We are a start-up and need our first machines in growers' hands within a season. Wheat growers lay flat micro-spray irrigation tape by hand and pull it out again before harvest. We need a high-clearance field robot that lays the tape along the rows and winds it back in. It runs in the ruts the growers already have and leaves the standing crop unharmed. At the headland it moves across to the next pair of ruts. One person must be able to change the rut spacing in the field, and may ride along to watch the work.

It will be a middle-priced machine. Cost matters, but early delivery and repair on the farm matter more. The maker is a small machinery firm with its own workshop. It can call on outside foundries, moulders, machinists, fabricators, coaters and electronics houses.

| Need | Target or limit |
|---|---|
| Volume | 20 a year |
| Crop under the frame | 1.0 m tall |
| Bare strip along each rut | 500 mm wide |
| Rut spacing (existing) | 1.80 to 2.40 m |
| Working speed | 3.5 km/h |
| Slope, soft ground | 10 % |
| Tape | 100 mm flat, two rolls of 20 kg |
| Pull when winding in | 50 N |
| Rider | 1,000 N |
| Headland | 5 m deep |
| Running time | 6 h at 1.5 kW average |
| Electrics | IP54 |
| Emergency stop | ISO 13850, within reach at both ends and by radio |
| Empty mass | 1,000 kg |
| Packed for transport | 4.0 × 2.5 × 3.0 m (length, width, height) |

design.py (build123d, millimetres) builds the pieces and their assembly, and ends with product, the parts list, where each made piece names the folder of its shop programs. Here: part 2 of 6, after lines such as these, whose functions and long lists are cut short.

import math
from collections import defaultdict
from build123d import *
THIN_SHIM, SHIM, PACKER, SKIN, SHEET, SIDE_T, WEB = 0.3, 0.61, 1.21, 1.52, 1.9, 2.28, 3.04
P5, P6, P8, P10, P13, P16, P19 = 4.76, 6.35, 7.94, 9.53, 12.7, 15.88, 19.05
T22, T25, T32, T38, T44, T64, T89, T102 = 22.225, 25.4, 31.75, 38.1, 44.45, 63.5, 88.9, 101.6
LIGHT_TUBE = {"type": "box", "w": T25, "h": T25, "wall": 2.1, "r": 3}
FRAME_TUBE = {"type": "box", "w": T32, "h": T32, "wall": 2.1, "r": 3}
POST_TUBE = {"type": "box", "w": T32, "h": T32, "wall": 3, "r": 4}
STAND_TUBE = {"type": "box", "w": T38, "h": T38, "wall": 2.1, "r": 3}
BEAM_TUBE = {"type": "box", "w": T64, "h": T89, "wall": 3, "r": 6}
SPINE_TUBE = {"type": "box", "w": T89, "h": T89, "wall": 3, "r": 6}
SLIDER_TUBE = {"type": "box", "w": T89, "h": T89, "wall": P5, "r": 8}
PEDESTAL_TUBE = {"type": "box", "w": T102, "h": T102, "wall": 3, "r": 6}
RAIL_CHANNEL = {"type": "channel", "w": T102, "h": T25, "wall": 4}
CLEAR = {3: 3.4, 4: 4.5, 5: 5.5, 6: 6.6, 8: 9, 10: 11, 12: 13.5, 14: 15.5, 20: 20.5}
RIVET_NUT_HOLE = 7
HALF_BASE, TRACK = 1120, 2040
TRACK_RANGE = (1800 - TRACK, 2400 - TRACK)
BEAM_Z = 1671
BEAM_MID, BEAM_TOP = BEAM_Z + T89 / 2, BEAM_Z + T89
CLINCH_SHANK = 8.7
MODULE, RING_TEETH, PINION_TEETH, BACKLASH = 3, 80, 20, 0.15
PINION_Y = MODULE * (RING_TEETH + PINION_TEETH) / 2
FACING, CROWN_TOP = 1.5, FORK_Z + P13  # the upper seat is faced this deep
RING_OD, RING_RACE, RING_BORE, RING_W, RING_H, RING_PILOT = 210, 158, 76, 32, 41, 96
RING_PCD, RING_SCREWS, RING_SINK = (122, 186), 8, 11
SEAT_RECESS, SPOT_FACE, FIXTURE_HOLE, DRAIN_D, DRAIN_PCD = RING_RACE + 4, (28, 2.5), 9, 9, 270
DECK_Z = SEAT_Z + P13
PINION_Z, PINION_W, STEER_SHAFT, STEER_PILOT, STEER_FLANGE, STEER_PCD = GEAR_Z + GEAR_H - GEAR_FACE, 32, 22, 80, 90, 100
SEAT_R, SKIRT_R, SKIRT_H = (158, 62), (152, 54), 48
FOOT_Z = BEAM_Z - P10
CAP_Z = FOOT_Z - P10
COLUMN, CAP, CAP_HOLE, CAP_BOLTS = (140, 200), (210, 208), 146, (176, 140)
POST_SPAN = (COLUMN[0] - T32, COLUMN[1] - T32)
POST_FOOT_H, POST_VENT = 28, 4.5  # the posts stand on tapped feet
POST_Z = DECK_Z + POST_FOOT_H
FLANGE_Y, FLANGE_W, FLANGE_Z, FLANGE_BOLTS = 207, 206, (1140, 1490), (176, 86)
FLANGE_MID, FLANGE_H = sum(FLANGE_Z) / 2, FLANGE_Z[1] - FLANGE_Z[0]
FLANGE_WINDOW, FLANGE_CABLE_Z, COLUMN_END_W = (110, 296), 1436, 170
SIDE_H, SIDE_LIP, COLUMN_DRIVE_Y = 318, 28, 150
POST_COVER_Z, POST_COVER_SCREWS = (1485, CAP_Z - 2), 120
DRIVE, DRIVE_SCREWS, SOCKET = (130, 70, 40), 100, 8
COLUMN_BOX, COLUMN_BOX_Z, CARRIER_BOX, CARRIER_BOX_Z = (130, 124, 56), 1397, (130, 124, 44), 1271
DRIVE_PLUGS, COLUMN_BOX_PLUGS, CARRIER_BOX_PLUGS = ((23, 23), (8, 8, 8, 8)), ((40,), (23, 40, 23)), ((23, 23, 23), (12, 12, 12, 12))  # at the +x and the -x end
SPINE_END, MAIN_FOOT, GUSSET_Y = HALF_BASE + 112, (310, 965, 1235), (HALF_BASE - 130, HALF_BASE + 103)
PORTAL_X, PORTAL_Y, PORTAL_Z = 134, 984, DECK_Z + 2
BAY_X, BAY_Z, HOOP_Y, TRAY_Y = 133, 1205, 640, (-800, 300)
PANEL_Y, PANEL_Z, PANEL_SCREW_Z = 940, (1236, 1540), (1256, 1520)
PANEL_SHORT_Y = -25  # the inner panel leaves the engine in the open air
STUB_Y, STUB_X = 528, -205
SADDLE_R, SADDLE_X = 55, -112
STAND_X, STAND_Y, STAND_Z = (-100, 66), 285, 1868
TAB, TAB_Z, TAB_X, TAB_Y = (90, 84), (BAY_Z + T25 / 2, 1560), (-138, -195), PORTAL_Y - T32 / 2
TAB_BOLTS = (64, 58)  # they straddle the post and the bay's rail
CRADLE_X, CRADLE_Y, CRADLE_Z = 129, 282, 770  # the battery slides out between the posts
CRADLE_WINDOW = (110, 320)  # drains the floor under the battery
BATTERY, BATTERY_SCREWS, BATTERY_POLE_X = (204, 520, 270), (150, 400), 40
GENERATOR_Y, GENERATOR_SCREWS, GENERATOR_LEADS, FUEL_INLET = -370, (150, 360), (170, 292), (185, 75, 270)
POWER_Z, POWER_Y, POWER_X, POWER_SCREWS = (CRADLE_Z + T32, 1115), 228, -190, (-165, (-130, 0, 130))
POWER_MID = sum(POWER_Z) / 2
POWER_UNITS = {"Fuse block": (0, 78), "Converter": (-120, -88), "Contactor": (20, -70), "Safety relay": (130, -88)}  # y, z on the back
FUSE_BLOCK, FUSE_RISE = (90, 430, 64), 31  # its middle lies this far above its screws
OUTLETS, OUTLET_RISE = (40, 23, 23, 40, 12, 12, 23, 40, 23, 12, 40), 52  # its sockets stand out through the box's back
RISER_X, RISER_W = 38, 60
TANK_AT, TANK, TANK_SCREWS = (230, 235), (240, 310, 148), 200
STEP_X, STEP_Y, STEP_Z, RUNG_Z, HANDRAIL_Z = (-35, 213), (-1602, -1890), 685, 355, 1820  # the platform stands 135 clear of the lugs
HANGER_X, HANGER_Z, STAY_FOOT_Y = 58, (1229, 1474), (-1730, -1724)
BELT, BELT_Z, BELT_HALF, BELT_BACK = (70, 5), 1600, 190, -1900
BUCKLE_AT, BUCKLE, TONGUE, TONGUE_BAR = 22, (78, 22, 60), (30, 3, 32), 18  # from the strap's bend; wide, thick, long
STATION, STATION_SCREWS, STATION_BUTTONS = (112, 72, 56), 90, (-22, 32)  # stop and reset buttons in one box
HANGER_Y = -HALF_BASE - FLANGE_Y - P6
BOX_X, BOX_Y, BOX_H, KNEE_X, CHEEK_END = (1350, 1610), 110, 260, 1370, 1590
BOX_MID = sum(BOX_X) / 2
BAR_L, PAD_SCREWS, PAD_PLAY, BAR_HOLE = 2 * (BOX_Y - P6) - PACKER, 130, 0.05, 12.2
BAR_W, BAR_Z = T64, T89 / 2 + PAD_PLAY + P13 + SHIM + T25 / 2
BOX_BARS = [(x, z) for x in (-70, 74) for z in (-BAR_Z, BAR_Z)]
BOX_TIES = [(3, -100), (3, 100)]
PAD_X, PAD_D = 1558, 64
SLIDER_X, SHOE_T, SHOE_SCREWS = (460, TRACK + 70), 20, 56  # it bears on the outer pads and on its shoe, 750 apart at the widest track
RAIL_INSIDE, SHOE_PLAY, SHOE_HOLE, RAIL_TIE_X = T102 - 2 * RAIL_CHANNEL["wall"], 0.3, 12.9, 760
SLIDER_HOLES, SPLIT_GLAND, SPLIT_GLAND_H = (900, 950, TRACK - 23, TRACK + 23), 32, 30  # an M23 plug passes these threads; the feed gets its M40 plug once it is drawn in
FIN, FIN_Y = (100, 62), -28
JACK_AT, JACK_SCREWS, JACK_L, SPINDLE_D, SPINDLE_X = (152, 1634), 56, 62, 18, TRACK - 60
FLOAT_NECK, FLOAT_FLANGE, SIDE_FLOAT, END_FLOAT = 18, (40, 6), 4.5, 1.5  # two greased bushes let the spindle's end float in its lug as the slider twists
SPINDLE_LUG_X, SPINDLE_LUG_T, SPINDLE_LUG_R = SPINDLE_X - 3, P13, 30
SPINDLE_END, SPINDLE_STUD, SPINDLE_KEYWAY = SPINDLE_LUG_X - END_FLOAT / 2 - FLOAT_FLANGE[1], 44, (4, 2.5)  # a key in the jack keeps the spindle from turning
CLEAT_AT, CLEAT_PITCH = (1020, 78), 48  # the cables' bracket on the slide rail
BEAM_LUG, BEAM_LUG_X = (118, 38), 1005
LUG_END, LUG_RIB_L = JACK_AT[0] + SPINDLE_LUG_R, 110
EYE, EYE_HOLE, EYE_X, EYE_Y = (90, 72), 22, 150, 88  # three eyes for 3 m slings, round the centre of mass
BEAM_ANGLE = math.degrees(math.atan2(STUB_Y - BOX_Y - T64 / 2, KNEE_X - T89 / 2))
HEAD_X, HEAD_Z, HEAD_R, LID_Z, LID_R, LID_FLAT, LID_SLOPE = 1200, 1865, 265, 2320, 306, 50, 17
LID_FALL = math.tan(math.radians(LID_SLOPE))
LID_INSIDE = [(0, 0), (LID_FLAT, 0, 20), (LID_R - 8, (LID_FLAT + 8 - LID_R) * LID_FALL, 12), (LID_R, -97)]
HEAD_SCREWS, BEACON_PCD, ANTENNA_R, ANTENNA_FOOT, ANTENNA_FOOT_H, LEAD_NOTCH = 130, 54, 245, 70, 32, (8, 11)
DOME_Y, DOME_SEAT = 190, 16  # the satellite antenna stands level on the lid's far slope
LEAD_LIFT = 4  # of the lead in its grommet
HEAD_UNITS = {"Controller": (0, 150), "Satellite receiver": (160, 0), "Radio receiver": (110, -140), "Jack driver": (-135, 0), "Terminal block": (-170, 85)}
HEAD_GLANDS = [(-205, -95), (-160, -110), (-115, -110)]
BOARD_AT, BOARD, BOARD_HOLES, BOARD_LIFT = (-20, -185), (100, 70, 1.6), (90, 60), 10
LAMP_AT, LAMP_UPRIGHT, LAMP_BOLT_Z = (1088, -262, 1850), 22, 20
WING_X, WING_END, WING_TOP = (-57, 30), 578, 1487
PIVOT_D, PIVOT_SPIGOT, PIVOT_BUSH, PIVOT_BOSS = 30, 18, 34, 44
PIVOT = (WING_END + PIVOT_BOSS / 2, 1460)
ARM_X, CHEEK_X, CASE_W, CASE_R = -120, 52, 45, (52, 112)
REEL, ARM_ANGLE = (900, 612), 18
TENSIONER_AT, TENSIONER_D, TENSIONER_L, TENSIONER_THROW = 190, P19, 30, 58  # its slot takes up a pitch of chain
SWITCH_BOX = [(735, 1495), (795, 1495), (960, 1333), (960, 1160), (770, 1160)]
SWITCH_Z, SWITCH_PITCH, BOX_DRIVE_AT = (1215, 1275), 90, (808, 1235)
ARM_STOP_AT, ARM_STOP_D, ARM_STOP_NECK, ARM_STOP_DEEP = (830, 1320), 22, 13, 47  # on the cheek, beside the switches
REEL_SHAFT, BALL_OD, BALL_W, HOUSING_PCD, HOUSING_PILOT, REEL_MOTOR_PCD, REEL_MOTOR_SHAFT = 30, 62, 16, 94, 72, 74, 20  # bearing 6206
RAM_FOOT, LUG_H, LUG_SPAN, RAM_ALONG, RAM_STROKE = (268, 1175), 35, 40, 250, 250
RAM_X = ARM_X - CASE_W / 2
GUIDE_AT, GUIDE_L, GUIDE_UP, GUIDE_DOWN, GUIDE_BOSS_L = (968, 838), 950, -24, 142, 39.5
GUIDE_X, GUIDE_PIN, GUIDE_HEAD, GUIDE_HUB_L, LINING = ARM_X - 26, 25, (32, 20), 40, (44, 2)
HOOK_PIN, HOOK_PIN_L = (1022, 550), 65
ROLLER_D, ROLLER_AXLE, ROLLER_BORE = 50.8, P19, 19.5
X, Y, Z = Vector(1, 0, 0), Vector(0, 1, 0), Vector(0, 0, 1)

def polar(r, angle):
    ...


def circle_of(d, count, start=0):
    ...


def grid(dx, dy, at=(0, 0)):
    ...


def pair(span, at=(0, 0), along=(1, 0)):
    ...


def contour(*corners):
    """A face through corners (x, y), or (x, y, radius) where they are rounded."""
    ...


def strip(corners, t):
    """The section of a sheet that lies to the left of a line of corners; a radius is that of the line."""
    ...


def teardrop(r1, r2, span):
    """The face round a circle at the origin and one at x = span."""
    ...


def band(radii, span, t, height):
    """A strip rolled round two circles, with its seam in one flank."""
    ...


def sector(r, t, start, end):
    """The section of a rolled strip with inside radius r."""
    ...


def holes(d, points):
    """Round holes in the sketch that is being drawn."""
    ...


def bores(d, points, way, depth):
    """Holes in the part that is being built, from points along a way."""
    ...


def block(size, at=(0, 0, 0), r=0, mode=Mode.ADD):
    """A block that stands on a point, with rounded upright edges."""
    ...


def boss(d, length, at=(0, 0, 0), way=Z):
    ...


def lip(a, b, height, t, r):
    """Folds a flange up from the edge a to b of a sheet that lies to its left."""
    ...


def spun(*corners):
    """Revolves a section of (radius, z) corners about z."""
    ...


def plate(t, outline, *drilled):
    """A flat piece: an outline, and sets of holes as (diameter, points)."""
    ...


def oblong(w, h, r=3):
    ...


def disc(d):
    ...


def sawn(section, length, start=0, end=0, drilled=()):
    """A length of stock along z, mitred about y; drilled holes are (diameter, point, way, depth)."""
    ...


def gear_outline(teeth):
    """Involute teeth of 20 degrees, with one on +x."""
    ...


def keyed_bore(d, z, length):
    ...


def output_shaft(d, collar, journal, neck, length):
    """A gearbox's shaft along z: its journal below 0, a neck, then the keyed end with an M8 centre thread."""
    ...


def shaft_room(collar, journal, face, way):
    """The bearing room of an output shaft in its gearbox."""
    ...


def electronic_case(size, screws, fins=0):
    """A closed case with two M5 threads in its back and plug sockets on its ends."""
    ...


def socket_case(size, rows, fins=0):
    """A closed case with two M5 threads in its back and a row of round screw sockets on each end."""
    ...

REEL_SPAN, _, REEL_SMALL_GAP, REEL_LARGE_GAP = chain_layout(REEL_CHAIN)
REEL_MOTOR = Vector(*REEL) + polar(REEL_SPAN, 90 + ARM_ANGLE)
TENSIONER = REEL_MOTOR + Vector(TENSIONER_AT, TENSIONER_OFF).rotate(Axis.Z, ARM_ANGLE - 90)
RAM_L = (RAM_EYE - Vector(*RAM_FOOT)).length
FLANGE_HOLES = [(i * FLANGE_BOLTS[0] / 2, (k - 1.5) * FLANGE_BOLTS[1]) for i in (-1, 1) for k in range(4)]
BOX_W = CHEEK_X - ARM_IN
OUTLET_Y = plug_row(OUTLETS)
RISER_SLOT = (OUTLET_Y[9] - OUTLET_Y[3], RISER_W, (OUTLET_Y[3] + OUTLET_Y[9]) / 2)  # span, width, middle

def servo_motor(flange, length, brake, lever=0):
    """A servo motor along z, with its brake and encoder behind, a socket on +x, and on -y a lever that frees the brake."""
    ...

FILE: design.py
def make_slewing_inner_ring():
    r, low, pilot = RING_RACE / 2 - 0.04, RING_H - RING_W, RING_PILOT / 2 - 0.03
    with BuildPart() as part:
        spun((RING_BORE / 2, low), (r, low), (r, 16), (r + 4, 20), (r, 24), (r, RING_H), (pilot, RING_H), (pilot, RING_H + 4), (pilot - 1, RING_H + 5), (RING_BORE / 2, RING_H + 5))
        bores(10, [p + Z * RING_H for p in circle_of(RING_PCD[0], RING_SCREWS, 180 / RING_SCREWS)], -Z, 26)
    return part.part


def make_steering_pinion():
    with BuildPart() as part:
        extrude(gear_outline(PINION_TEETH), PINION_W, dir=Z)
        chamfer_room = contour((0, 0), (STEER_SHAFT / 2 + 0.5, 0), (STEER_SHAFT / 2, 0.5), (STEER_SHAFT / 2, PINION_W - 0.5), (STEER_SHAFT / 2 + 0.5, PINION_W), (0, PINION_W))
        revolve(Plane.XZ * chamfer_room, Axis.Z, mode=Mode.SUBTRACT)
        keyed_bore(STEER_SHAFT, 0, PINION_W)
    return part.part


def make_steering_gearbox():
    with BuildPart() as part:
        block((STEER_FLANGE, STEER_FLANGE, 10), r=6)
        boss(82, 105)
        block((62, 62, 20), (0, 0, 105), 6)
        boss(STEER_PILOT - 0.04, 8, way=-Z)
        bores(CLEAR[6], circle_of(STEER_PCD, 4, 45), Z, 10)
        shaft_room(30, 60, (0, 0, -8), -Z)
    return part.part


def make_steering_motor():
    return servo_motor(60, 105, 36)


def make_steering_shaft():
    return output_shaft(STEER_SHAFT, 30, 60, DECK_Z - 8 - PINION_Z - PINION_W, PINION_W - 1)


def make_ring_seat(faced=True):
    with BuildPart() as part:
        with BuildSketch():
            add(teardrop(*SEAT_R, PINION_Y), rotation=-90)
            holes(RING_PILOT, [(0, 0)])
            holes(CLEAR[10], circle_of(RING_PCD[0], RING_SCREWS, 180 / RING_SCREWS))
            holes(STEER_PILOT, [(0, -PINION_Y)])
            holes(6, [p - Y * PINION_Y for p in circle_of(STEER_PCD, 4, 45)])
            holes(CLEAR[12] if faced else FIXTURE_HOLE, grid(*POST_SPAN))
        extrude(amount=P13)
        if faced:  # with only its skirt and stops welded on; the column is bolted to it
            bores(SEAT_RECESS, [(0, 0, 0)], Z, FACING)
            bores(SPOT_FACE[0], [(*p, 0) for p in grid(*POST_SPAN)], Z, SPOT_FACE[1])
    return part.part


def make_ring_skirt():
    return band(SKIRT_R[::-1], PINION_Y, P5, SKIRT_H)


# ================================================================ steering column
def make_post_foot():
    return sawn({"type": "rect", "w": T32, "h": T32}, POST_FOOT_H, drilled=[(12, (0, 0, 0), Z, POST_FOOT_H)])  # bolted to a flat jig while the column is welded


POST_DRAIN = (POST_VENT, (-T32 / 2, 0, 10), X, 4)


def make_column_post():
    return sawn(POST_TUBE, CAP_Z - POST_Z, drilled=[POST_DRAIN])


def make_outrigger_post():
    middle = sum(POST_COVER_Z) / 2 - POST_Z
    return sawn(POST_TUBE, CAP_Z - POST_Z, drilled=[POST_DRAIN] + [(RIVET_NUT_HOLE, (T32 / 2, 0, middle + k * POST_COVER_SCREWS / 2), -X, 4) for k in (-1, 1)])


def make_post_cover():
    return plate(SHEET, oblong(COLUMN[0], POST_COVER_Z[1] - POST_COVER_Z[0]), (CLEAR[5], grid(COLUMN[0] - T32, POST_COVER_SCREWS)))


def make_column_cap():
    return plate(P10, oblong(*CAP, 8), (CAP_HOLE, [(0, 0)]), (CLEAR[12], grid(*CAP_BOLTS)))


def make_column_side():
    w, h = FLANGE_Y - P6, SIDE_H / 2
    with BuildPart() as part:
        with BuildSketch():
            Rectangle(2 * w, SIDE_H)
            for middle in ((0, COLUMN_BOX_Z - FLANGE_MID), (COLUMN_DRIVE_Y, COLUMN_BOX_Z - FLANGE_MID), (0, FLANGE_MID - CARRIER_BOX_Z)):  # the other side lies upside down
                holes(CLEAR[5], pair(DRIVE_SCREWS, middle, (0, 1)))
        extrude(amount=SIDE_T)
        lip((-w, -h), (w, -h), SIDE_LIP, SIDE_T, 3)
        lip((w, h), (-w, h), SIDE_LIP, SIDE_T, 3)
    return part.part


def column_frame(width, bolts):
    with BuildPart() as part:
        with BuildSketch():
            RectangleRounded(width, FLANGE_H, 6)
            RectangleRounded(*FLANGE_WINDOW, 6, mode=Mode.SUBTRACT)
            if bolts:
                holes(CLEAR[10], bolts)
        extrude(amount=P6)
    return part.part


def make_column_flange():
    return column_frame(FLANGE_W, FLANGE_HOLES)


def make_column_end():
    return column_frame(COLUMN_END_W, ())  # toward the bay, where nothing is bolted on; it passes between the implement plates and the rail


def make_mounting_flange():
    return plate(P6, oblong(FLANGE_W, FLANGE_H, 6), (CLEAR[10], FLANGE_HOLES), (44, [(0, FLANGE_CABLE_Z - FLANGE_MID)]))


def make_carrier_box():
    return socket_case(CARRIER_BOX, CARRIER_BOX_PLUGS)


def make_column_box():
    return socket_case(COLUMN_BOX, COLUMN_BOX_PLUGS)  # shares the feed between a module's two drives


# ================================================================ main body
def make_spine():
    return sawn(SPINE_TUBE, 2 * SPINE_END)


def make_square_end_cap():
    return plate(WEB, oblong(T89 - 2, T89 - 2, 6), (5, [(0, -34)]))


def make_main_foot():
    w, inner, outer = MAIN_FOOT[0] / 2, MAIN_FOOT[1] - HALF_BASE, MAIN_FOOT[2] - HALF_BASE
    return plate(P10, contour((-w, inner, 5), (w, inner, 5), (w, outer, 5), (-w, outer, 5)), (CLEAR[12], grid(*CAP_BOLTS)))


def gusset(w, h):
    return plate(P6, contour((0, 4), (4, 0), (w, 0), (w, 6), (8, h), (0, h)))


def make_spine_gusset():
    return gusset(102, 82)


def make_portal_post():
    return sawn(POST_TUBE, FOOT_Z - PORTAL_Z)


def make_portal_sill():
    return sawn(FRAME_TUBE, 2 * PORTAL_X - T32)


def make_implement_plate():
    return plate(P6, oblong(*TAB, 10), (CLEAR[10], grid(*TAB_BOLTS)))


def make_implement_bar():
    return sawn(LIGHT_TUBE, TAB_Z[1] - TAB_Z[0] - 20)


def make_implement_gusset():
    return plate(P6, contour((0, 0), (62, 0), (62, 8), (8, 190), (0, 190)))


def make_bay_rail():
    return sawn(LIGHT_TUBE, 2 * PORTAL_Y - T32)


def make_short_bay_rail():
    return sawn(LIGHT_TUBE, 2 * PORTAL_Y - T32 - P6)


def make_hoop_post():
    return sawn(LIGHT_TUBE, BEAM_Z - BAY_Z - 1.5 * T25, 0, 45, [(RIVET_NUT_HOLE, (T25 / 2, 0, z - BAY_Z - T25), -X, 4) for z in PANEL_SCREW_Z])


def make_hoop_top():
    return sawn(LIGHT_TUBE, 2 * BAY_X - T25, -45, 45)


def make_bay_tray():
    with BuildPart() as part:
        with BuildSketch():
            with Locations((0, sum(TRAY_Y) / 2)):
                RectangleRounded(2 * (BAY_X - T25), TRAY_Y[1] - TRAY_Y[0], 3)
            holes(CLEAR[8], grid(*GENERATOR_SCREWS, (0, GENERATOR_Y)))
            with Locations((RISER_X, RISER_SLOT[2])):  # the cables rise here
                SlotCenterToCenter(*RISER_SLOT[:2], rotation=90, mode=Mode.SUBTRACT)
        extrude(amount=SHEET)
    return part.part


def make_edge_trim():
    span, width, _ = RISER_SLOT
    with BuildPart() as part:
        for z, height, over in ((-1.5, 1.5, 1.2), (0, SHEET, 0), (SHEET, 1.5, 3)):
            with BuildSketch(Plane.XY.offset(z)):
                SlotCenterToCenter(span, width + 2 * over, rotation=90)
                SlotCenterToCenter(span, width - 6, rotation=90, mode=Mode.SUBTRACT)
            extrude(amount=height)
    return part.part


def side_panel(start, long_slots, short_slots):
    h, middle = (PANEL_Z[1] - PANEL_Z[0]) / 2, sum(PANEL_Z) / 2
    row, long_rows, centre = 18, (0, 1, 6, 7, 8, 12), (start + PANEL_Y) / 2
    with BuildPart() as part:
        with BuildSketch():
            with Locations((centre, 0)):
                Rectangle(PANEL_Y - start, 2 * h)
            holes(CLEAR[5], [(y, z - middle) for y in (-HOOP_Y, 0, HOOP_Y) if y > start for z in PANEL_SCREW_Z])
            with Locations(*[(centre, (k - 6) * row) for k in long_rows]):
                with GridLocations(580, 0, long_slots, 1):
                    SlotOverall(565, 7, mode=Mode.SUBTRACT)
            with Locations(*[(centre, (k - 6) * row) for k in range(13) if k not in long_rows]):
                with GridLocations(124, 0, short_slots, 1):
                    SlotOverall(78, 7, mode=Mode.SUBTRACT)
        extrude(amount=SKIN)
    return part.part


def make_side_panel():
    return side_panel(-PANEL_Y, 3, 14)


def make_short_side_panel():
    return side_panel(PANEL_SHORT_Y, 1, 7)


def make_beam_stub():
    return sawn(BEAM_TUBE, -STUB_X - T89 / 2)


def make_beam_end_cap():
    return plate(WEB, oblong(T64 - 2, T89 - 2, 6), (5, [(0, -34)]))


def make_saddle():
    with BuildPart() as part:
        extrude(strip([(-SADDLE_R, 48), (-20, 0, 30), (20, 0, 30), (SADDLE_R, 48)], WEB), 30)
    return part.part


def make_spine_fin():
    return plate(P10, contour((-45, 0), (45, 0), (45, 60), (22, 125, 18), (-22, 125, 18), (-45, 60)))


def make_lifting_eye():
    w, h = EYE[0] / 2, EYE[1]  # takes a 1 t shackle
    return plate(P10, contour((-w, 0), (w, 0), (w, 12, 10), (22, h, 26), (-22, h, 26), (-w, 12, 10)), (EYE_HOLE, [(0, h - EYE_HOLE - 6)]))


def make_stand_foot():
    return plate(P5, oblong(STAND_X[1] - STAND_X[0] + 12, T38 + 12))


def make_stand_leg():
    return sawn(STAND_TUBE, STAND_Z - BEAM_TOP - P5)


def make_stand_top():
    w, h = (STAND_X[1] - STAND_X[0]) / 2 + 4, STAND_Y + 4
    corners = [(-w, -h), (w, -h), (w, h), (-w, h)]
    with BuildPart() as part:
        extrude(contour(*corners), SHEET)
        for a, b in zip(corners, corners[1:] + corners[:1]):
            lip(a, b, 16, SHEET, 2)
    return part.part


def make_cradle_post():
    return sawn(FRAME_TUBE, BAY_Z - CRADLE_Z)


def make_cradle_rail():
    return sawn(FRAME_TUBE, 2 * CRADLE_Y - T32)


def make_cradle_sill():
    return sawn(FRAME_TUBE, 2 * CRADLE_X - T32)


def make_cradle_floor():
    with BuildPart() as part:
        with BuildSketch():
            RectangleRounded(2 * CRADLE_X - T32 - 2, 2 * CRADLE_Y + 20, 3)
            RectangleRounded(*CRADLE_WINDOW, 20, mode=Mode.SUBTRACT)
            holes(CLEAR[8], grid(*BATTERY_SCREWS))
        extrude(amount=WEB)
    return part.part


POWER_SCREW_SPAN, FOOT_T = {"Fuse block": 336, "Converter": 168, "Contactor": 72, "Safety relay": 63}, 8
POWER_BACK_X, OUTLET_Z = T32 / 2 - CRADLE_X - 4, POWER_MID + POWER_UNITS["Fuse block"][1] + OUTLET_RISE


def make_power_box_back():
    w, h = POWER_Y - WEB - 4, (POWER_Z[1] - POWER_Z[0]) / 2
    with BuildPart() as part:
        with BuildSketch():
            Rectangle(2 * w, 2 * h)
            for thread, y in zip(OUTLETS, OUTLET_Y):
                holes(thread + 1, [(-y, POWER_UNITS["Fuse block"][1] + OUTLET_RISE)])
            for name, (y, z) in POWER_UNITS.items():
                holes(CLINCH_SHANK, pair(POWER_SCREW_SPAN[name], (-y, z)))
        extrude(amount=WEB)
        lip((w, -h), (w, h), 66, WEB, 4)
        lip((-w, h), (-w, -h), 66, WEB, 4)
        bores(CLINCH_SHANK, [(-POWER_Y, z, POWER_BACK_X - POWER_SCREWS[0]) for z in POWER_SCREWS[1]], X, 2 * POWER_Y)
    return part.part


def make_power_box_cover():
    w, h = POWER_Y - 2, (POWER_Z[1] - POWER_Z[0]) / 2 - 1
    corners = [(-w, -h), (w, -h), (w, h), (-w, h)]
    with BuildPart() as part:
        extrude(contour(*corners), SKIN)
        for a, b in zip(corners, corners[1:] + corners[:1]):
            lip(a, b, -POWER_X - CRADLE_X - T32 / 2 - 0.5, SKIN, 2)
        bores(CLEAR[6], [(-POWER_Y - 5, z, POWER_SCREWS[0] - POWER_X) for z in POWER_SCREWS[1]], X, 2 * POWER_Y + 10)
    return part.part


def make_power_box_roof():
    return plate(SHEET, oblong(-POWER_X - CRADLE_X - T32 / 2 + 4, 2 * POWER_Y + 16, 1))  # keeps rain out of the cover's joint


def power_unit(name, size, fins=0):
    """A closed case with a socket on +x, on a foot that is screwed down from the front."""
    span = POWER_SCREW_SPAN[name]
    with BuildPart() as part:
        block((size[0], span + 16, FOOT_T), r=6)
        block(size, r=4)
        for k in range(fins):
            block((size[0] - 24, 4, 8), (0, (k - (fins - 1) / 2) * 9, size[2] - 8), mode=Mode.SUBTRACT)
        block((SOCKET, size[1] * 0.75, size[2] * 0.5), ((size[0] + SOCKET) / 2, 0, size[2] * 0.25), 1)
        bores(CLEAR[6], [(*p, 0) for p in pair(span, along=(0, 1))], Z, FOOT_T)
    return part.part


def make_converter():
    return power_unit("Converter", (110, 150, 50), 13)


def make_contactor():
    span = POWER_SCREW_SPAN["Contactor"]
    with BuildPart() as part:
        block((56, span + 16, FOOT_T), r=8)
        boss(54, 50)
        block((30, 48, 26), (30, 0, 12), 2)  # terminals
        bores(CLEAR[6], [(*p, 0) for p in pair(span, along=(0, 1))], Z, FOOT_T)
    return part.part


def make_fuse_block():
    with BuildPart() as part:
        block(FUSE_BLOCK, (FUSE_RISE, 0, 0), 4)
        for thread, y in zip(OUTLETS, OUTLET_Y):
            boss(thread, WEB + SOCKET, (OUTLET_RISE, y, 0), -Z)
        for d, z in ((CLEAR[6], 0), (13, FOOT_T)):
            bores(d, [(*p, z) for p in pair(POWER_SCREW_SPAN["Fuse block"], along=(0, 1))], Z, FUSE_BLOCK[2])
    return part.part


def make_safety_relay():
    return power_unit("Safety relay", (110, 45, 58))


def grommet(hole, t, bore):
    with BuildPart() as part:
        spun((bore / 2, -2), (hole / 2 + 2, -2), (hole / 2 + 2, 0), (hole / 2, 0), (hole / 2, t), (hole / 2 + 1.2, t), (hole / 2, t + 2), (bore / 2, t + 2))
    return part.part


def make_flange_grommet():
    return grommet(44, P6, 38)


def make_battery():
    with BuildPart() as part:
        block((*BATTERY[:2], BATTERY[2] - 24), r=8)
        block((BATTERY[0] - 10, BATTERY[1] - 10, BATTERY[2] - 14), r=8)
        for y in OUTLET_Y[1:3]:
            boss(22, 16, (BATTERY_POLE_X, y, BATTERY[2] - 16))
        boss(44, 12, (BATTERY[0] / 2, 150, 190), X)  # charging socket under its cap
        bores(8, [(*p, 0) for p in grid(*BATTERY_SCREWS)], Z, 18)
    return part.part


def make_generator():
    crank, bore = Vector(0, -70, 150), X.rotate(Axis.Y, -25)  # its cylinder leans out over the bay's open side
    with BuildPart() as part:
        for p in grid(*GENERATOR_SCREWS):
            boss(44, 28, (*p, 0))
        block((200, 420, 10), (0, 0, 28), 20)
        block((230, 170, 220), (0, crank.Y, 38), 25)  # crankcase
        boss(220, 160, crank + Y * 85, Y)  # alternator
        block((150, 110, 75), (0, GENERATOR_LEADS[0] - 55, 245), 8)  # regulator, with the sockets
        boss(244, 45, crank + Z * 12 - Y * 85, -Y)  # fan housing
        boss(170, 35, crank + Z * 12 - Y * 130, -Y)  # recoil starter, and its grip
        boss(16, 60, (60, -220, 200), X)
        boss(20, 80, (125, -220, 160))
        boss(86, 190, crank, bore)
        for k in range(6):  # cylinder fins
            extrude(Plane(crank + bore * (125 + 11 * k), x_dir=Y, z_dir=bore) * oblong(120, 120, 14), 5)
        extrude(Plane(crank + bore * 188, x_dir=Y, z_dir=bore) * oblong(100, 100, 14), 44)  # head
        boss(36, 90, (165, crank.Y, 245), -Y)
        block((170, 90, 105), (135, -190, 235), 20)  # silencer, and its tail pipe
        boss(28, 40, (215, -190, 300), X)
        bores(24, [(255, -190, 300)], -X, 30)
        boss(36, 80, (165, crank.Y, 245), Y)
        block((100, FUEL_INLET[1], 125), (170, FUEL_INLET[1] / 2, 205), 12)  # carburettor and air filter
        bores(8, [(*p, 0) for p in grid(*GENERATOR_SCREWS)], Z, 18)
    return part.part


def make_tank_shelf():
    return plate(WEB, contour((20, 70, 5), (360, 70, 5), (360, 440, 5), (20, 530, 5)), (CLEAR[8], pair(TANK_SCREWS, TANK_AT, (0, 1))), (24, [TANK_AT]))


def make_fuel_tank():
    with BuildPart() as part:
        block(TANK, r=35)
        fillet(part.edges().group_by(Axis.Z)[-1], 18)
        bores(8, [(*p, 0) for p in pair(TANK_SCREWS, along=(0, 1))], Z, 16)
    return part.part


def make_fuel_cap():
    with BuildPart() as part:
        spun((0, 0), (32, 0), (32, 14, 4), (0, 14))
    return part.part


# ================================================================ step
def hanger_ends(k):
    """Where the left (0) or right (1) hanger rail leaves the flange and meets its post."""
    return Vector((2 * k - 1) * HANGER_X, HANGER_Y), Vector(STEP_X[k], STEP_Y[0] + T25 / 2)


def stay_ends(k):
    """The left stay runs from the flange down the platform's side, the right one from its rail to the platform's top."""
    root, post = hanger_ends(1)
    if k:
        return root + (post - root) * 0.5 + Z * (HANGER_Z[0] - T25 / 2), Vector(STEP_X[1], STAY_FOOT_Y[1], STEP_Z)
    return Vector(STEP_X[0] - T25, HANGER_Y, HANGER_Z[0] - 44), Vector(STEP_X[0] - T25, STAY_FOOT_Y[0], STEP_Z - T25)


def leaning_tube(a, b, normal):
    """A light tube from a to b between two faces with that normal."""
    angle = (b - a).get_angle(normal)
    return sawn(LIGHT_TUBE, (b - a).length, angle, angle)


def make_left_hanger_rail():
    return leaning_tube(*hanger_ends(0), -Y)


def make_right_hanger_rail():
    return leaning_tube(*hanger_ends(1), -Y)


def make_left_step_stay():
    a, b = stay_ends(0)
    return sawn(LIGHT_TUBE, (b - a).length, (b - a).get_angle(-Y), -(b - a).get_angle(-Z))


def make_right_step_stay():
    return leaning_tube(*stay_ends(1), -Z)


def make_step_post():
    return sawn(LIGHT_TUBE, HANDRAIL_Z - STEP_Z + T25, 0, 45, [(CLEAR[8], (T25 / 2, 0, BELT_Z - STEP_Z + T25), -X, T25)])


def make_step_mitred_bar():
    return sawn(LIGHT_TUBE, STEP_X[1] - STEP_X[0], -45, 45)


def make_step_side():
    return sawn(LIGHT_TUBE, STEP_Y[0] - STEP_Y[1] - T25)


def make_step_slat():
    return sawn(LIGHT_TUBE, STEP_X[1] - STEP_X[0] - T25)


def make_rung_post():
    return sawn(LIGHT_TUBE, STEP_Z - RUNG_Z - T25, -45, 45)


BELT_EYELET = (STEP_X[1] - STEP_X[0] + T25) / 2
BELT_BENDS = Vector(-BELT_EYELET, -25), Vector(-BELT_HALF, -135)  # the buckle lies between them, at the rider's left hand
BELT_WAY = (BELT_BENDS[1] - BELT_BENDS[0]).normalized()
BUCKLE_BACK = BELT_BENDS[0] + BELT_WAY * BUCKLE_AT


def make_safety_belt():
    back, end = BELT_BACK - STEP_Y[0], BUCKLE_BACK + BELT_WAY * (BUCKLE[2] + TONGUE_BAR)
    line = [(BELT_EYELET, 30), (BELT_EYELET, -40, 40), (BELT_HALF, -110, 80), (BELT_HALF, back, 160), (-BELT_HALF, back, 140), (*xy(BELT_BENDS[1]), 40), xy(end)]
    with BuildPart() as part:
        extrude(strip(line, BELT[1]), BELT[0] / 2, both=True)
        for x in (-20, 12):  # the keepers of its loose end
            block((16, BELT[1] + 6, BELT[0] + 6), (x + 4, back - BELT[1] / 2, -BELT[0] / 2 - 3), 2)
        bores(CLEAR[8], [(0, 0, 0)], X, BELT_HALF)
    return part.part


def make_buckle_strap():
    with BuildPart() as part:
        extrude(strip([xy(BUCKLE_BACK), (*xy(BELT_BENDS[0]), 30), (-BELT_EYELET, 30)], BELT[1]), BELT[0] / 2, both=True)
        bores(CLEAR[8], [(0, 0, 0)], -X, BELT_HALF)
    return part.part

def make_belt_buckle():
    w, t, long = BUCKLE
    with BuildPart() as part:
        extrude(Plane.XZ.offset(-t / 2) * Pos(0, long / 2) * oblong(w, long, 3), t)
        block((TONGUE[0] + 0.4, TONGUE[1] + 0.4, TONGUE[2] + 1), (0, 0, long - TONGUE[2] - 1), mode=Mode.SUBTRACT)
        bores(38, [(0, t / 2, long / 2)], -Y, 4)
        boss(32, 3, (0, t / 2 - 4, long / 2), Y)  # one push on this button, which faces away from the rider, frees the tongue
    return part.part


def make_belt_tongue():
    w, (blade, t, long) = BUCKLE[0] / 2, TONGUE
    with BuildPart() as part:
        with BuildSketch(Plane.XZ):
            add(contour((-blade / 2, -long, 8), (blade / 2, -long, 8), (blade / 2, 0), (w, 0, 3), (w, TONGUE_BAR, 3), (-w, TONGUE_BAR, 3), (-w, 0, 3), (-blade / 2, 0)))
            holes(12, [(0, 12 - long)])
        extrude(amount=t / 2, both=True)
    return part.part


def make_stop_plate():
    w = STATION[0] / 2 + 2
    return plate(WEB, contour((-w, -38, 4), (w, -38, 4), (w, 62, 4), (-w, 62, 4)), (CLEAR[5], pair(STATION_SCREWS)))


def make_stop_button_box():
    with BuildPart() as part:
        block(STATION, r=8)
        bores(5, [(*p, 0) for p in pair(STATION_SCREWS)], Z, 12)
    return part.part


def make_reset_button():
    with BuildPart() as part:
        spun((0, 0), (15, 0), (15, 12, 1), (12, 12), (12, 10), (0, 10))
    return part.part


def make_stop_button():
    with BuildPart() as part:
        spun((0, 0), (14, 0), (14, 16), (20, 18), (20, 30, 7), (0, 32))
    return part.part


# ================================================================ cross beam
DIAGONAL_L = (KNEE_X - T89 / 2) / math.cos(math.radians(BEAM_ANGLE))


def make_beam_diagonal():
    return sawn(BEAM_TUBE, DIAGONAL_L, -BEAM_ANGLE, -BEAM_ANGLE / 2)


def make_cheek_tube():
    return sawn(BEAM_TUBE, CHEEK_END - KNEE_X, BEAM_ANGLE / 2, 0, [(25, (T64 / 2, 0, 40), -X, 4), (19.5, (T64 / 2, 0, PAD_X - KNEE_X), -X, 4),
                                                                   (CLEAR[12], (-T64 / 2, 0, PAD_X - KNEE_X), X, 4)])


def make_pad_sleeve():
    return sawn({"type": "tube", "d": P19, "wall": 3}, T64 - BEAM_TUBE["wall"] + 1.5)


def make_slide_rail():
    return sawn(RAIL_CHANNEL, BOX_X[0] - T89 / 2)


def diagonal_y(x):
    """The middle of the far diagonal."""
    return STUB_Y - (x - T89 / 2) * math.tan(math.radians(BEAM_ANGLE))


def make_rail_tie():
    length = diagonal_y(RAIL_TIE_X) - T64 / 2 / math.cos(math.radians(BEAM_ANGLE)) - T102 / 2  # takes the shoe's side thrust from the rail to the diagonal
    return sawn(LIGHT_TUBE, length, 0, BEAM_ANGLE)


def make_cable_bracket():
    y, h = CLEAT_AT[1] - T102 / 2, T102 / 2 - 1
    return plate(P5, contour((0, -h), (2 * y, -h, 8), (2 * y, h, 8), (0, h)), (SPLIT_GLAND, pair(CLEAT_PITCH, (y, 0), (0, 1))))


def split_gland(cable):
    """Its two halves close round a cable that has its plugs on; drawn as one."""
    with BuildPart() as part:
        hexagon(38, 7)
        spun((0, -6), (SPLIT_GLAND / 2, -6), (SPLIT_GLAND / 2, 7), (18, 7), (18, SPLIT_GLAND_H, 6), (0, SPLIT_GLAND_H))
        bores(24, [(0, 0, -6)], Z, 20)
        bores(cable, [(0, 0, 14)], Z, SPLIT_GLAND_H)
    return part.part


def make_feed_gland():
    return split_gland(FEED)


def make_link_gland():
    return split_gland(LINK)


def make_beam_lug():
    w, h = BEAM_LUG[0] / 2, BEAM_LUG[1]
    return plate(P6, contour((-w, 0), (w, 0), (w, h, 3), (-w, h, 3)))


def make_guide_cheek():
    return plate(P6, oblong(BOX_X[1] - BOX_X[0], BOX_H), (BAR_HOLE, BOX_BARS), (CLEAR[12], BOX_TIES + [(PAD_X - BOX_MID, 0)]))


def make_guide_end():
    w, h = BOX_Y - P6, BOX_H / 2
    with BuildPart() as part:
        with BuildSketch():
            Rectangle(2 * w, BOX_H)
            RectangleRounded(RAIL_INSIDE + 1, RAIL_INSIDE + 1, 1, mode=Mode.SUBTRACT)
        extrude(amount=P10)
        bores(5, [(0, h, P10 / 2)], -Y, 14)
    return part.part


def make_guide_lid():
    return plate(SHEET, oblong(BOX_X[1] - BOX_X[0], 2 * BOX_Y), (CLEAR[5], pair(BOX_X[1] - BOX_X[0] - P10)))


def make_cheek_gusset():
    return gusset(52, 46)


def make_roller():
    bore, r, length = ROLLER_BORE / 2, ROLLER_D / 2, BAR_L - 1
    with BuildPart() as part:
        spun((bore + 1, 0), (r - 3, 0), (r, 3), (r, length - 3), (r - 3, length), (bore + 1, length), (bore, length - 1), (bore, 1))
    return part.part


def spacer_pin(d, length):
    """A pin that stands between two plates, with an M12 thread in each end."""
    with BuildPart() as part:
        spun((6, 0), (d / 2 - 0.8, 0), (d / 2, 0.8), (d / 2, length - 0.8), (d / 2 - 0.8, length), (6, length), (6, length - 28), (0, length - 28), (0, 28), (6, 28))
    return part.part


def make_tie_rod():
    return spacer_pin(ROLLER_AXLE, BAR_L)  # ties the guide box, and is the axle of each tape roller


def make_pad_bar():
    ends = [(12, (0, 0, 0), Z, 28), (12, (0, 0, BAR_L), -Z, 28)]
    return sawn({"type": "rect", "w": T25, "h": BAR_W}, BAR_L, drilled=ends + [(6, (T25 / 2, 0, z), -X, 16) for z, _ in pair(PAD_SCREWS, (BAR_L / 2, 0))])


def make_box_shim():
    w, r = T25 / 2, CLEAR[12] / 2  # pushed in last, it fills the gap that lets a bar in between the welded cheeks
    return plate(PACKER, contour((-26, -w, 3), (w, -w, 3), (w, -r, 2), (-r, -r, r), (-r, r, r), (w, r, 2), (w, w, 3), (-26, w, 3)))


def make_wear_pad():
    length = PAD_SCREWS + 30
    return sawn({"type": "rect", "w": P13, "h": BAR_W}, length, drilled=[(CLEAR[6], (P13 / 2, 0, z), -X, P13) for z, _ in pair(PAD_SCREWS, (length / 2, 0))])


def pad_shim(t):
    return plate(t, oblong(PAD_SCREWS + 30, BAR_W), (CLEAR[6], pair(PAD_SCREWS)))


def make_wear_pad_shim():
    return pad_shim(SHIM)  # shims of 0.1 to 1.5 set the slider's play


def make_thin_pad_shim():
    return pad_shim(THIN_SHIM)  # the inner pads stand back, so that the slider cannot cock between the pairs; they only share a hard twist


def make_side_pad_shim():
    return plate(SHIM, disc(PAD_D - 2), (CLEAR[12], [(0, 0)]))


def make_side_pad():
    length = BOX_Y - P6 - SHIM - T89 / 2 - 0.2
    with BuildPart() as part:
        spun((6, 0), (PAD_D / 2 - 1, 0), (PAD_D / 2, 1), (PAD_D / 2, length - 3), (PAD_D / 2 - 3, length), (0, length), (0, 36), (6, 36))
    return part.part


def make_jack_plate():
    outline = contour((-95, -44, 5), (44, -44, 5), (44, -14, 3), (-14, -14, 14), (-14, 14, 14), (44, 14, 3), (44, 44, 5), (-95, 44, 5))  # the jack slides in from the side
    return plate(P10, outline, (8, grid(JACK_SCREWS, JACK_SCREWS)))


def make_track_jack():
    with BuildPart() as part:
        block((78, 78, JACK_L), r=8)
        boss(58, 150, (12, 38, 31), Y)
        bores(SPINDLE_D + 0.1, [(0, 0, 0)], Z, JACK_L)
        block((SPINDLE_KEYWAY[0] - 0.1, 2 * SPINDLE_KEYWAY[1] - 0.2, 20), (0, SPINDLE_D / 2, 0))
        bores(CLEAR[8], [(*p, 0) for p in grid(JACK_SCREWS, JACK_SCREWS)], Z, JACK_L)
    return part.part


def make_track_spindle():
    collar = BOX_X[1] - TRACK_RANGE[1] - SPINDLE_END + P10  # its end collar meets the jack at the widest track
    with BuildPart() as part:
        spun((0, collar - 14), (13, collar - 14), (13, collar), (SPINDLE_D / 2, collar), (SPINDLE_D / 2, -10), (14, -10), (14, 0), (6, 0),
             (6, SPINDLE_STUD - 1), (5, SPINDLE_STUD), (0, SPINDLE_STUD))
        block((SPINDLE_KEYWAY[0], 2 * SPINDLE_KEYWAY[1], -collar - 30), (0, SPINDLE_D / 2, collar), mode=Mode.SUBTRACT)
    return part.part


SPINDLE_BUSH_L = FLOAT_FLANGE[1] + (SPINDLE_LUG_T + END_FLOAT) / 2


def make_spindle_bush():
    bore, neck, r, t = 6.25, FLOAT_NECK / 2, FLOAT_FLANGE[0] / 2, FLOAT_FLANGE[1]  # the nut clamps two of them neck to neck
    with BuildPart() as part:
        spun((bore, 0), (r - 0.5, 0), (r, 0.5), (r, t - 0.5), (r - 0.5, t), (neck, t), (neck, SPINDLE_BUSH_L), (bore, SPINDLE_BUSH_L))
    return part.part


def make_slider():
    return sawn(SLIDER_TUBE, SLIDER_X[1] - SLIDER_X[0], drilled=[(SPLIT_GLAND, (0, -T89 / 2, x - SLIDER_X[0]), Y, 6) for x in SLIDER_HOLES])


def make_slider_tail():
    return plate(P6, oblong(T89 - 4, T89 - 4, 8), (58, [(0, 0)]), (8, grid(SHOE_SCREWS, SHOE_SCREWS)))


def make_slider_shoe():
    side = RAIL_INSIDE - 2 * SHOE_PLAY
    return plate(SHOE_T, oblong(side, side), (44, [(0, 0)]), (SHOE_HOLE, grid(SHOE_SCREWS, SHOE_SCREWS)))


def make_shoe_sleeve():
    return sawn({"type": "tube", "d": P13, "wall": 2.1}, SHOE_T + 0.4)


def make_slider_foot():
    return plate(P10, oblong(*CAP, 8), (110, [(0, 0)]), (CLEAR[12], grid(*CAP_BOLTS)))


def make_slider_gusset():
    return gusset(56, 82)


def make_spindle_lug():
    y, z, edge = JACK_AT[0], JACK_AT[1] - BEAM_Z, CAP[1] / 2 + 3
    low = z - SPINDLE_LUG_R
    outline = contour((T89 / 2, 4), (T89 / 2 + 4, 0), (edge, 0, 3), (edge, low, 6), (LUG_END, low, 8), (LUG_END, 6, 8), (T89 / 2 + 14, 82), (T89 / 2, 82))
    return plate(SPINDLE_LUG_T, outline, (FLOAT_NECK + 2 * SIDE_FLOAT, [(y, z)]))


def make_spindle_rib():
    w = LUG_END - CAP[1] / 2  # carries the jack's thrust from the lug into the edge of the foot
    return plate(P10, contour((0, 0), (LUG_RIB_L, 0), (LUG_RIB_L, 10), (16, w), (0, w)))


def make_slider_stop():
    w, h = FIN
    return plate(P10, contour((0, 0), (w, 0), (w, 5), (22, h, 3), (0, h, 3)))


def make_tube_plug():
    inside = T89 - 2 * SLIDER_TUBE["wall"]  # it comes out to feed the cables through
    with BuildPart() as part:
        block((T89, T89, 5), r=SLIDER_TUBE["r"])
        block((inside, inside, 20), (0, 0, -20), 4)
        block((inside - 6, inside - 6, 20), (0, 0, -20), 2, Mode.SUBTRACT)
    return part.part


# ================================================================ head
PEDESTAL_Z = BEAM_MID + T102 / 2
HEAD_SCREW_SPAN = {"Controller": 150, "Satellite receiver": 90, "Radio receiver": 70, "Jack driver": 90, "Terminal block": 70}
TERMINALS = (96, 44, 36)
SEAL_H, SEAL_FREE, ANTENNA_STUD = 6, 9, 12
CORD, GROOVE, ANTENNA_RING, BEACON_RING = 2, (2.7, 1.5), 22, 66  # O-rings under the feet on the lid
DRUM_H = LID_Z - (HEAD_R - LID_FLAT) * LID_FALL - HEAD_Z - SEAL_H


def make_pedestal():
    return sawn(PEDESTAL_TUBE, HEAD_Z - P10 - PEDESTAL_Z)


def make_pedestal_plate():
    return plate(P10, oblong(HEAD_SCREWS + 30, HEAD_SCREWS + 30, 10), (8, grid(HEAD_SCREWS, HEAD_SCREWS)))


def make_head_floor():
    screws = [p for name, at in HEAD_UNITS.items() for p in pair(HEAD_SCREW_SPAN[name], at)]
    return plate(WEB, disc(2 * (HEAD_R - SKIN) - 0.1), (CLEAR[8], grid(HEAD_SCREWS, HEAD_SCREWS)), (CLEAR[5], screws), (20.5, HEAD_GLANDS), (CLEAR[3], grid(*BOARD_HOLES, BOARD_AT)))


def make_head_drum():
    with BuildPart() as part:
        extrude(sector(HEAD_R - SKIN, SKIN, 90.05, 449.95), DRUM_H)
        half = math.degrees(LEAD_NOTCH[0] / 2 / HEAD_R)
        for angle in (0, 180):  # the rod antennas' leads enter under the lid's seal
            extrude(Pos(0, 0, DRUM_H - LEAD_NOTCH[1]) * sector(HEAD_R - 3, 4, angle - half, angle + half), LEAD_NOTCH[1], dir=Z, mode=Mode.SUBTRACT)
    return part.part


def make_lead_grommet():
    w, h = LEAD_NOTCH  # it is slit, and slides into the notch from above
    with BuildPart() as part:
        block((SKIN + 0.2, w, h - 3))
        for side in (-1, 1):
            block((1.5, w + 4, h - 1), (side * (SKIN + 1.7) / 2, 0, -2))
        bores(THIN, [(-5, 0, LEAD_LIFT)], X, 10)
    return part.part


def make_lid_seal():
    edges = [(r, (LID_FLAT - r) * LID_FALL) for r in (HEAD_R - 8, HEAD_R + 6)]  # the drum's edge presses a third into it
    with BuildPart() as part:
        spun(*edges, *[(r, z - SEAL_FREE) for r, z in edges[::-1]])
    return part.part


def make_head_mast():
    return sawn({"type": "tube", "d": T38, "wall": 2.1}, LID_Z - P6 - HEAD_Z - WEB, drilled=[(20, (0, -T38 / 2, 90), Y, T38 / 2)])


def make_mast_cap():
    return plate(P6, disc(76), (20, [(0, 0)]), (5, circle_of(BEACON_PCD, 3, 90)))


def antenna_seat(side):
    """The lid's inside under a rod antenna, and the way that it points."""
    return Vector(side * ANTENNA_R, 0, (LID_FLAT - ANTENNA_R) * LID_FALL), Z.rotate(Axis.Y, side * LID_SLOPE)


def make_head_lid():
    with BuildPart() as part:
        revolve(Plane.XZ * strip(LID_INSIDE, SKIN), Axis.Z)
        bores(20, [(0, 0, 0)], Z, SKIN)
        bores(CLEAR[5], circle_of(BEACON_PCD, 3, 90), Z, SKIN)
        bores(12.3, [DOME_FOOT - DOME_UP * (SKIN + 1)], DOME_UP, SKIN + 2)
    return part.part


DOME_UP = Z.rotate(Axis.X, -LID_SLOPE)
DOME_FOOT = Vector(0, DOME_Y, (LID_FLAT - DOME_Y) * LID_FALL) + DOME_UP * SKIN


def make_dome_seat():
    return sawn({"type": "round", "d": T38}, DOME_SEAT, -LID_SLOPE, drilled=[(12, (0, 0, DOME_SEAT), -Z, 2 * DOME_SEAT)])


def make_satellite_antenna():
    with BuildPart() as part:
        shank(12, ANTENNA_STUD)
        spun((0, 0), (18, 0), (20, 3), (52, 3), (52, 14), (40, 30, 16), (0, 32))
        ring_groove(ANTENNA_RING)
    return part.part


def ring_groove(bore):
    r = (bore + CORD) / 2
    revolve(Plane.XZ * Pos(r, GROOVE[1] / 2) * oblong(*GROOVE, 0), Axis.Z, mode=Mode.SUBTRACT)


def o_ring(bore):
    with BuildPart() as part:
        with Locations((0, 0, GROOVE[1] / 2)):
            Torus((bore + CORD) / 2, CORD / 2)
    return part.part


def make_antenna_ring():
    return o_ring(ANTENNA_RING)


def make_beacon_ring():
    return o_ring(BEACON_RING)


def make_beacon_base():
    with BuildPart() as part:
        spun((6, -10), (9.8, -10), (9.8, 0), (38, 0), (38, 40), (35, 40), (35, 4), (6, 4))
        bores(CLEAR[5], circle_of(BEACON_PCD, 3, 90), Z, 4)
        ring_groove(BEACON_RING)
    return part.part


def make_beacon_lens():
    with BuildPart() as part:
        spun((0, -8), (35, -8), (35, 0), (37, 0), (35, 84, 10), (0, 86))
    return part.part


def make_antenna_magnet():
    with BuildPart() as part:
        spun((0, 0), (ANTENNA_FOOT / 2, 0), (ANTENNA_FOOT / 2, 8, 3), (12, 18), (7, ANTENNA_FOOT_H), (0, ANTENNA_FOOT_H))
        bores(6, [(0, 0, ANTENNA_FOOT_H)], -Z, 12)
    return part.part


def make_antenna():
    with BuildPart() as part:
        shank(6, 10)
        spun((0, 0), (6, 0), (4, 4), (4, 73), (6, 76), (6, 284), (7.5, 286), (7.5, 298, 4), (0, 298))
    return part.part


def make_controller():
    return electronic_case((190, 120, 55), HEAD_SCREW_SPAN["Controller"], 11)


def make_satellite_receiver():
    return electronic_case((120, 90, 40), HEAD_SCREW_SPAN["Satellite receiver"])


def make_radio_receiver():
    return electronic_case((100, 64, 35), HEAD_SCREW_SPAN["Radio receiver"])


def make_jack_driver():
    return electronic_case((116, 70, 34), HEAD_SCREW_SPAN["Jack driver"], 5)


def make_terminal_block():
    with BuildPart() as part:
        block(TERMINALS, r=2)
        with Locations((0, 0, TERMINALS[2])):
            with GridLocations(8, 0, 11, 1):
                Box(1, TERMINALS[1], 8, mode=Mode.SUBTRACT)
        bores(5, [(*p, 0) for p in pair(HEAD_SCREW_SPAN["Terminal block"])], Z, 12)
    return part.part


def make_output_board():
    return plate(BOARD[2], oblong(*BOARD[:2]), (3.2, grid(*BOARD_HOLES)))


def make_board_standoff():
    with BuildPart() as part:
        hexagon(5.5, BOARD_LIFT)
        bores(3, [(0, 0, 0)], Z, BOARD_LIFT)
    return part.part


def gland(cable):
    with BuildPart() as part:
        hexagon(24, 6)
        spun((0, -11), (10, -11), (10, 6), (12, 6), (12, 28, 5), (0, 28))
        bores(13, [(0, 0, -11)], Z, 25)
        bores(cable, [(0, 0, 14)], Z, 14)  # its seal, closed on the cable
    return part.part


def make_gland():
    return gland(11)


def make_reducing_gland():
    return gland(6)


def make_gland_nut():
    with BuildPart() as part:
        hexagon(26, 6)
        bores(20, [(0, 0, 0)], Z, 6)
    return part.part


def make_lamp_bracket():
    h = LAMP_AT[2] - BEAM_TOP
    with BuildPart() as part:
        extrude(strip([(60, h), (-LAMP_UPRIGHT, h, P6 + 7), (-LAMP_UPRIGHT, 0)], P6), 25, both=True)
        bores(CLEAR[8], [(40, h, 0)], -Y, P6)
        bores(CLEAR[10], [(-LAMP_UPRIGHT, LAMP_BOLT_Z, 0)], X, P6)
    return part.part


def make_lamp_lug():
    w = LAMP_BOLT_Z  # behind the bracket, which its bolt holds
    return plate(P6, contour((-w, 0), (w, 0), (w, 2 * w, 8), (-w, 2 * w, 8)), (CLEAR[10], [(0, LAMP_BOLT_Z)]))


def make_work_lamp():
    with BuildPart() as part:
        block((40, 26, 30), r=4)
        extrude(LAMP_FACE * oblong(156, 78, 8), -38)
        extrude(LAMP_FACE * oblong(140, 62, 5), -3, mode=Mode.SUBTRACT)
        bores(8, [(0, 0, 0)], Z, 16)
    return part.part


LAMP_FACE = Plane((0, -28, 54), x_dir=X, z_dir=(-Y).rotate(Axis.X, 32))


def make_work_lamp_lens():
    with BuildPart() as part:
        block((139.6, 61.6, 2), r=5)
        for k in range(-4, 5):
            block((7, 54, 2), (15 * k, 0, 2), 2)
    return part.part


# ================================================================ wings
def make_wing_rail():
    return sawn(FRAME_TUBE, WING_END - T32 - FLANGE_Y - P6)


def make_wing_post():
    return sawn(POST_TUBE, WING_TOP - FLANGE_Z[0])


def make_wing_tie():
    return sawn(FRAME_TUBE, WING_X[1] - WING_X[0] - T32)


def make_wing_cover():
    return plate(SHEET, oblong(WING_END - T32 - FLANGE_Y - P6, WING_TOP - FLANGE_Z[0] - 2 * T32))


BUSH_FLANGE, BUSH_L, NIPPLE_AT = 10, 30, 33
PIVOT_L = BOX_W - 2 * BUSH_FLANGE - 0.6


def make_pivot_boss(stock=0):
    r, seat, mouth = PIVOT_BOSS / 2, PIVOT_BUSH / 2 - stock, 0.8 + stock  # bored through after welding
    with BuildPart() as part:
        spun((seat + mouth, 0), (r - 0.5, 0), (r, 0.5), (r, PIVOT_L - 0.5), (r - 0.5, PIVOT_L), (seat + mouth, PIVOT_L), (seat, PIVOT_L - mouth), (seat, mouth))
        bores(6, [(r, 0, NIPPLE_AT)], -X, r)
    return part.part


def make_grease_nipple():
    with BuildPart() as part:
        shank(6, 5)
        hexagon(7, 3)
        spun((0, 3), (6, 3), (6, 14, 3), (0, 14))
    return part.part


def make_pivot_bush():
    bore, seat = PIVOT_D / 2 + 0.08, PIVOT_BUSH / 2 + 0.04  # pressed in, the bore closes by 0.06
    with BuildPart() as part:
        spun((bore + 0.5, -BUSH_FLANGE), (21, -BUSH_FLANGE), (21, 0), (seat, 0), (seat, BUSH_L - 3), (seat - 0.5, BUSH_L - 2),
             (bore + 0.3, BUSH_L - 2), (bore, BUSH_L - 2.3), (bore, 0.5 - BUSH_FLANGE))
    return part.part


def make_pivot_pin():
    r, spigot, end, top = PIVOT_D / 2 - 0.05, PIVOT_SPIGOT / 2 - 0.05, 0.4 - P5, BOX_W + WEB + 4  # it passes the cheek and is drawn against the arm plate
    with BuildPart() as part:
        spun((6, end), (spigot - 0.6, end), (spigot, end + 0.6), (spigot, 0), (r - 1, 0), (r, 1), (r, top - 1), (r - 1, top), (0, top), (0, end + 28), (6, end + 28))
    return part.part


def make_ram_plate():
    return plate(P10, contour((RAM_X - 26, -34, 5), (WING_X[1] + 10, -48, 5), (WING_X[1] + 10, 50, 5), (WING_X[0] - 24, 50, 5), (RAM_X + 26, 21, 5), (RAM_X - 26, 21, 5)))


def make_lug_backing():
    return plate(P6, oblong(130, CASE_W - 2, 1))  # inside the chain case, behind the actuator's lugs


def make_ram_lug():
    return plate(P6, contour((-20, 0), (20, 0), (14, LUG_H + 15, 12), (-14, LUG_H + 15, 12)), (12.2, [(0, LUG_H)]))


EYE_W = LUG_SPAN - 2 * P6 - 0.6
RAM_TUBE, RAM_ROD, RAM_NUT = 34, 20, 30
ROD_END, ROD_END_OUT = (32, 54), 36  # head, length; screwed in or out by 4, it sets the lowered arm
RAM_MOTOR = (60, 130, 48)  # across, long, from the tube's axis


def ram_eye(d):
    """An eye with a spherical bearing, whose inner sleeve fills the fork."""
    boss(d, 18, (-9, 0, 0), X)
    boss(17, EYE_W, (-EYE_W / 2, 0, 0), X)
    bores(12.1, [(-EYE_W, 0, 0)], X, 2 * EYE_W)


def make_arm_actuator():
    top = RAM_L - 42
    with BuildPart() as part:
        spun((0, 0), (8, 0), (8, 22), (RAM_TUBE / 2, 30), (RAM_TUBE / 2, top, 2), (0, top))
        block((RAM_MOTOR[0], RAM_MOTOR[2] + RAM_MOTOR[0] / 2 + RAM_TUBE / 2, 30), (0, (RAM_MOTOR[2] + (RAM_MOTOR[0] - RAM_TUBE) / 2) / 2, 40), 16)  # gear case
        boss(RAM_MOTOR[0] - 2, RAM_MOTOR[1], (0, RAM_MOTOR[2], 70))
        ram_eye(28)
        bores(RAM_ROD + 0.1, [(0, 0, top)], -Z, 12)
        bores(RAM_ROD + 6.1, [(0, 0, top - 12)], -Z, RAM_STROKE + RAM_NUT)
    return part.part


def make_arm_actuator_rod():
    nut = -54 - RAM_STROKE
    with BuildPart() as part:
        spun((0, nut - RAM_NUT), (RAM_ROD / 2 + 3, nut - RAM_NUT), (RAM_ROD / 2 + 3, nut), (RAM_ROD / 2, nut), (RAM_ROD / 2, -ROD_END_OUT), (0, -ROD_END_OUT))
        bores(12, [(0, 0, -ROD_END_OUT)], -Z, 26)
    return part.part


def make_rod_end():
    with BuildPart() as part:
        shank(12, ROD_END[1])
        ram_eye(ROD_END[0])
    return part.part


# ================================================================ reel arms
def xy(point):
    return point.X, point.Y


def make_arm_plate():
    with BuildPart() as part:
        with BuildSketch():
            add(Pos(REEL_MOTOR) * Rot(0, 0, ARM_ANGLE - 90) * teardrop(CASE_R[0] + 4, CASE_R[1] + 4, REEL_SPAN))
            add(contour((PIVOT[0] - 28, PIVOT[1] - 28, 20), (698, 1390, 30), (698, 1250), *SWITCH_BOX[:0:-1], (PIVOT[0] - 28, SWITCH_BOX[0][1], 20)))
            add(contour((900, 700), (1004, 680), (1056, 712, 14), (1000, 866, 20), (880, 866)))  # ear for the tape guide
            add(Pos(*REEL) * Rot(0, 0, -(Vector(*HOOK_PIN) - Vector(*REEL)).get_angle(X)) * teardrop(CASE_R[1] - 4, 20, (Vector(*HOOK_PIN) - Vector(*REEL)).length))  # and for its stay
            holes(PIVOT_SPIGOT, [PIVOT])
            holes(HOUSING_PILOT + 0.3, [REEL])
            holes(CLEAR[8], [p + Vector(*REEL) for p in circle_of(HOUSING_PCD, 4, 45)])
            holes(50.3, [REEL_MOTOR])
            holes(CLEAR[6], [p + REEL_MOTOR for p in circle_of(REEL_MOTOR_PCD, 4, 45)])
            holes(GUIDE_PIN, [GUIDE_AT])
            holes(P16 + 0.2, [HOOK_PIN])
            with Locations(TENSIONER - polar(TENSIONER_THROW / 2, ARM_ANGLE)):  # the tensioner slides here
                SlotCenterToCenter(TENSIONER_THROW, CLEAR[8], rotation=ARM_ANGLE, mode=Mode.SUBTRACT)
        extrude(amount=P5)
    return part.part


def make_arm_cheek():
    outline = contour((PIVOT[0] - 28, PIVOT[1] - 28, 20), (735, SWITCH_BOX[4][1], 10), *SWITCH_BOX[3:0:-1], (PIVOT[0] - 28, SWITCH_BOX[0][1], 20))
    return plate(WEB, outline, (PIVOT_D, [PIVOT]), (CLEAR[5], pair(DRIVE_SCREWS, BOX_DRIVE_AT)), (ARM_STOP_D + 0.3, [ARM_STOP_AT]))


def make_switch_box():
    line = [SWITCH_BOX[4], *[(*p, SHEET + 2) for p in SWITCH_BOX[3:0:-1]], SWITCH_BOX[0]]
    with BuildPart() as part:
        extrude(strip(line, SHEET), BOX_W)
        bores(12.3, [(SWITCH_BOX[2][0], z, BOX_W / 2 + k * SWITCH_PITCH / 2) for z in SWITCH_Z for k in (-1, 1)], -X, SHEET)
    return part.part
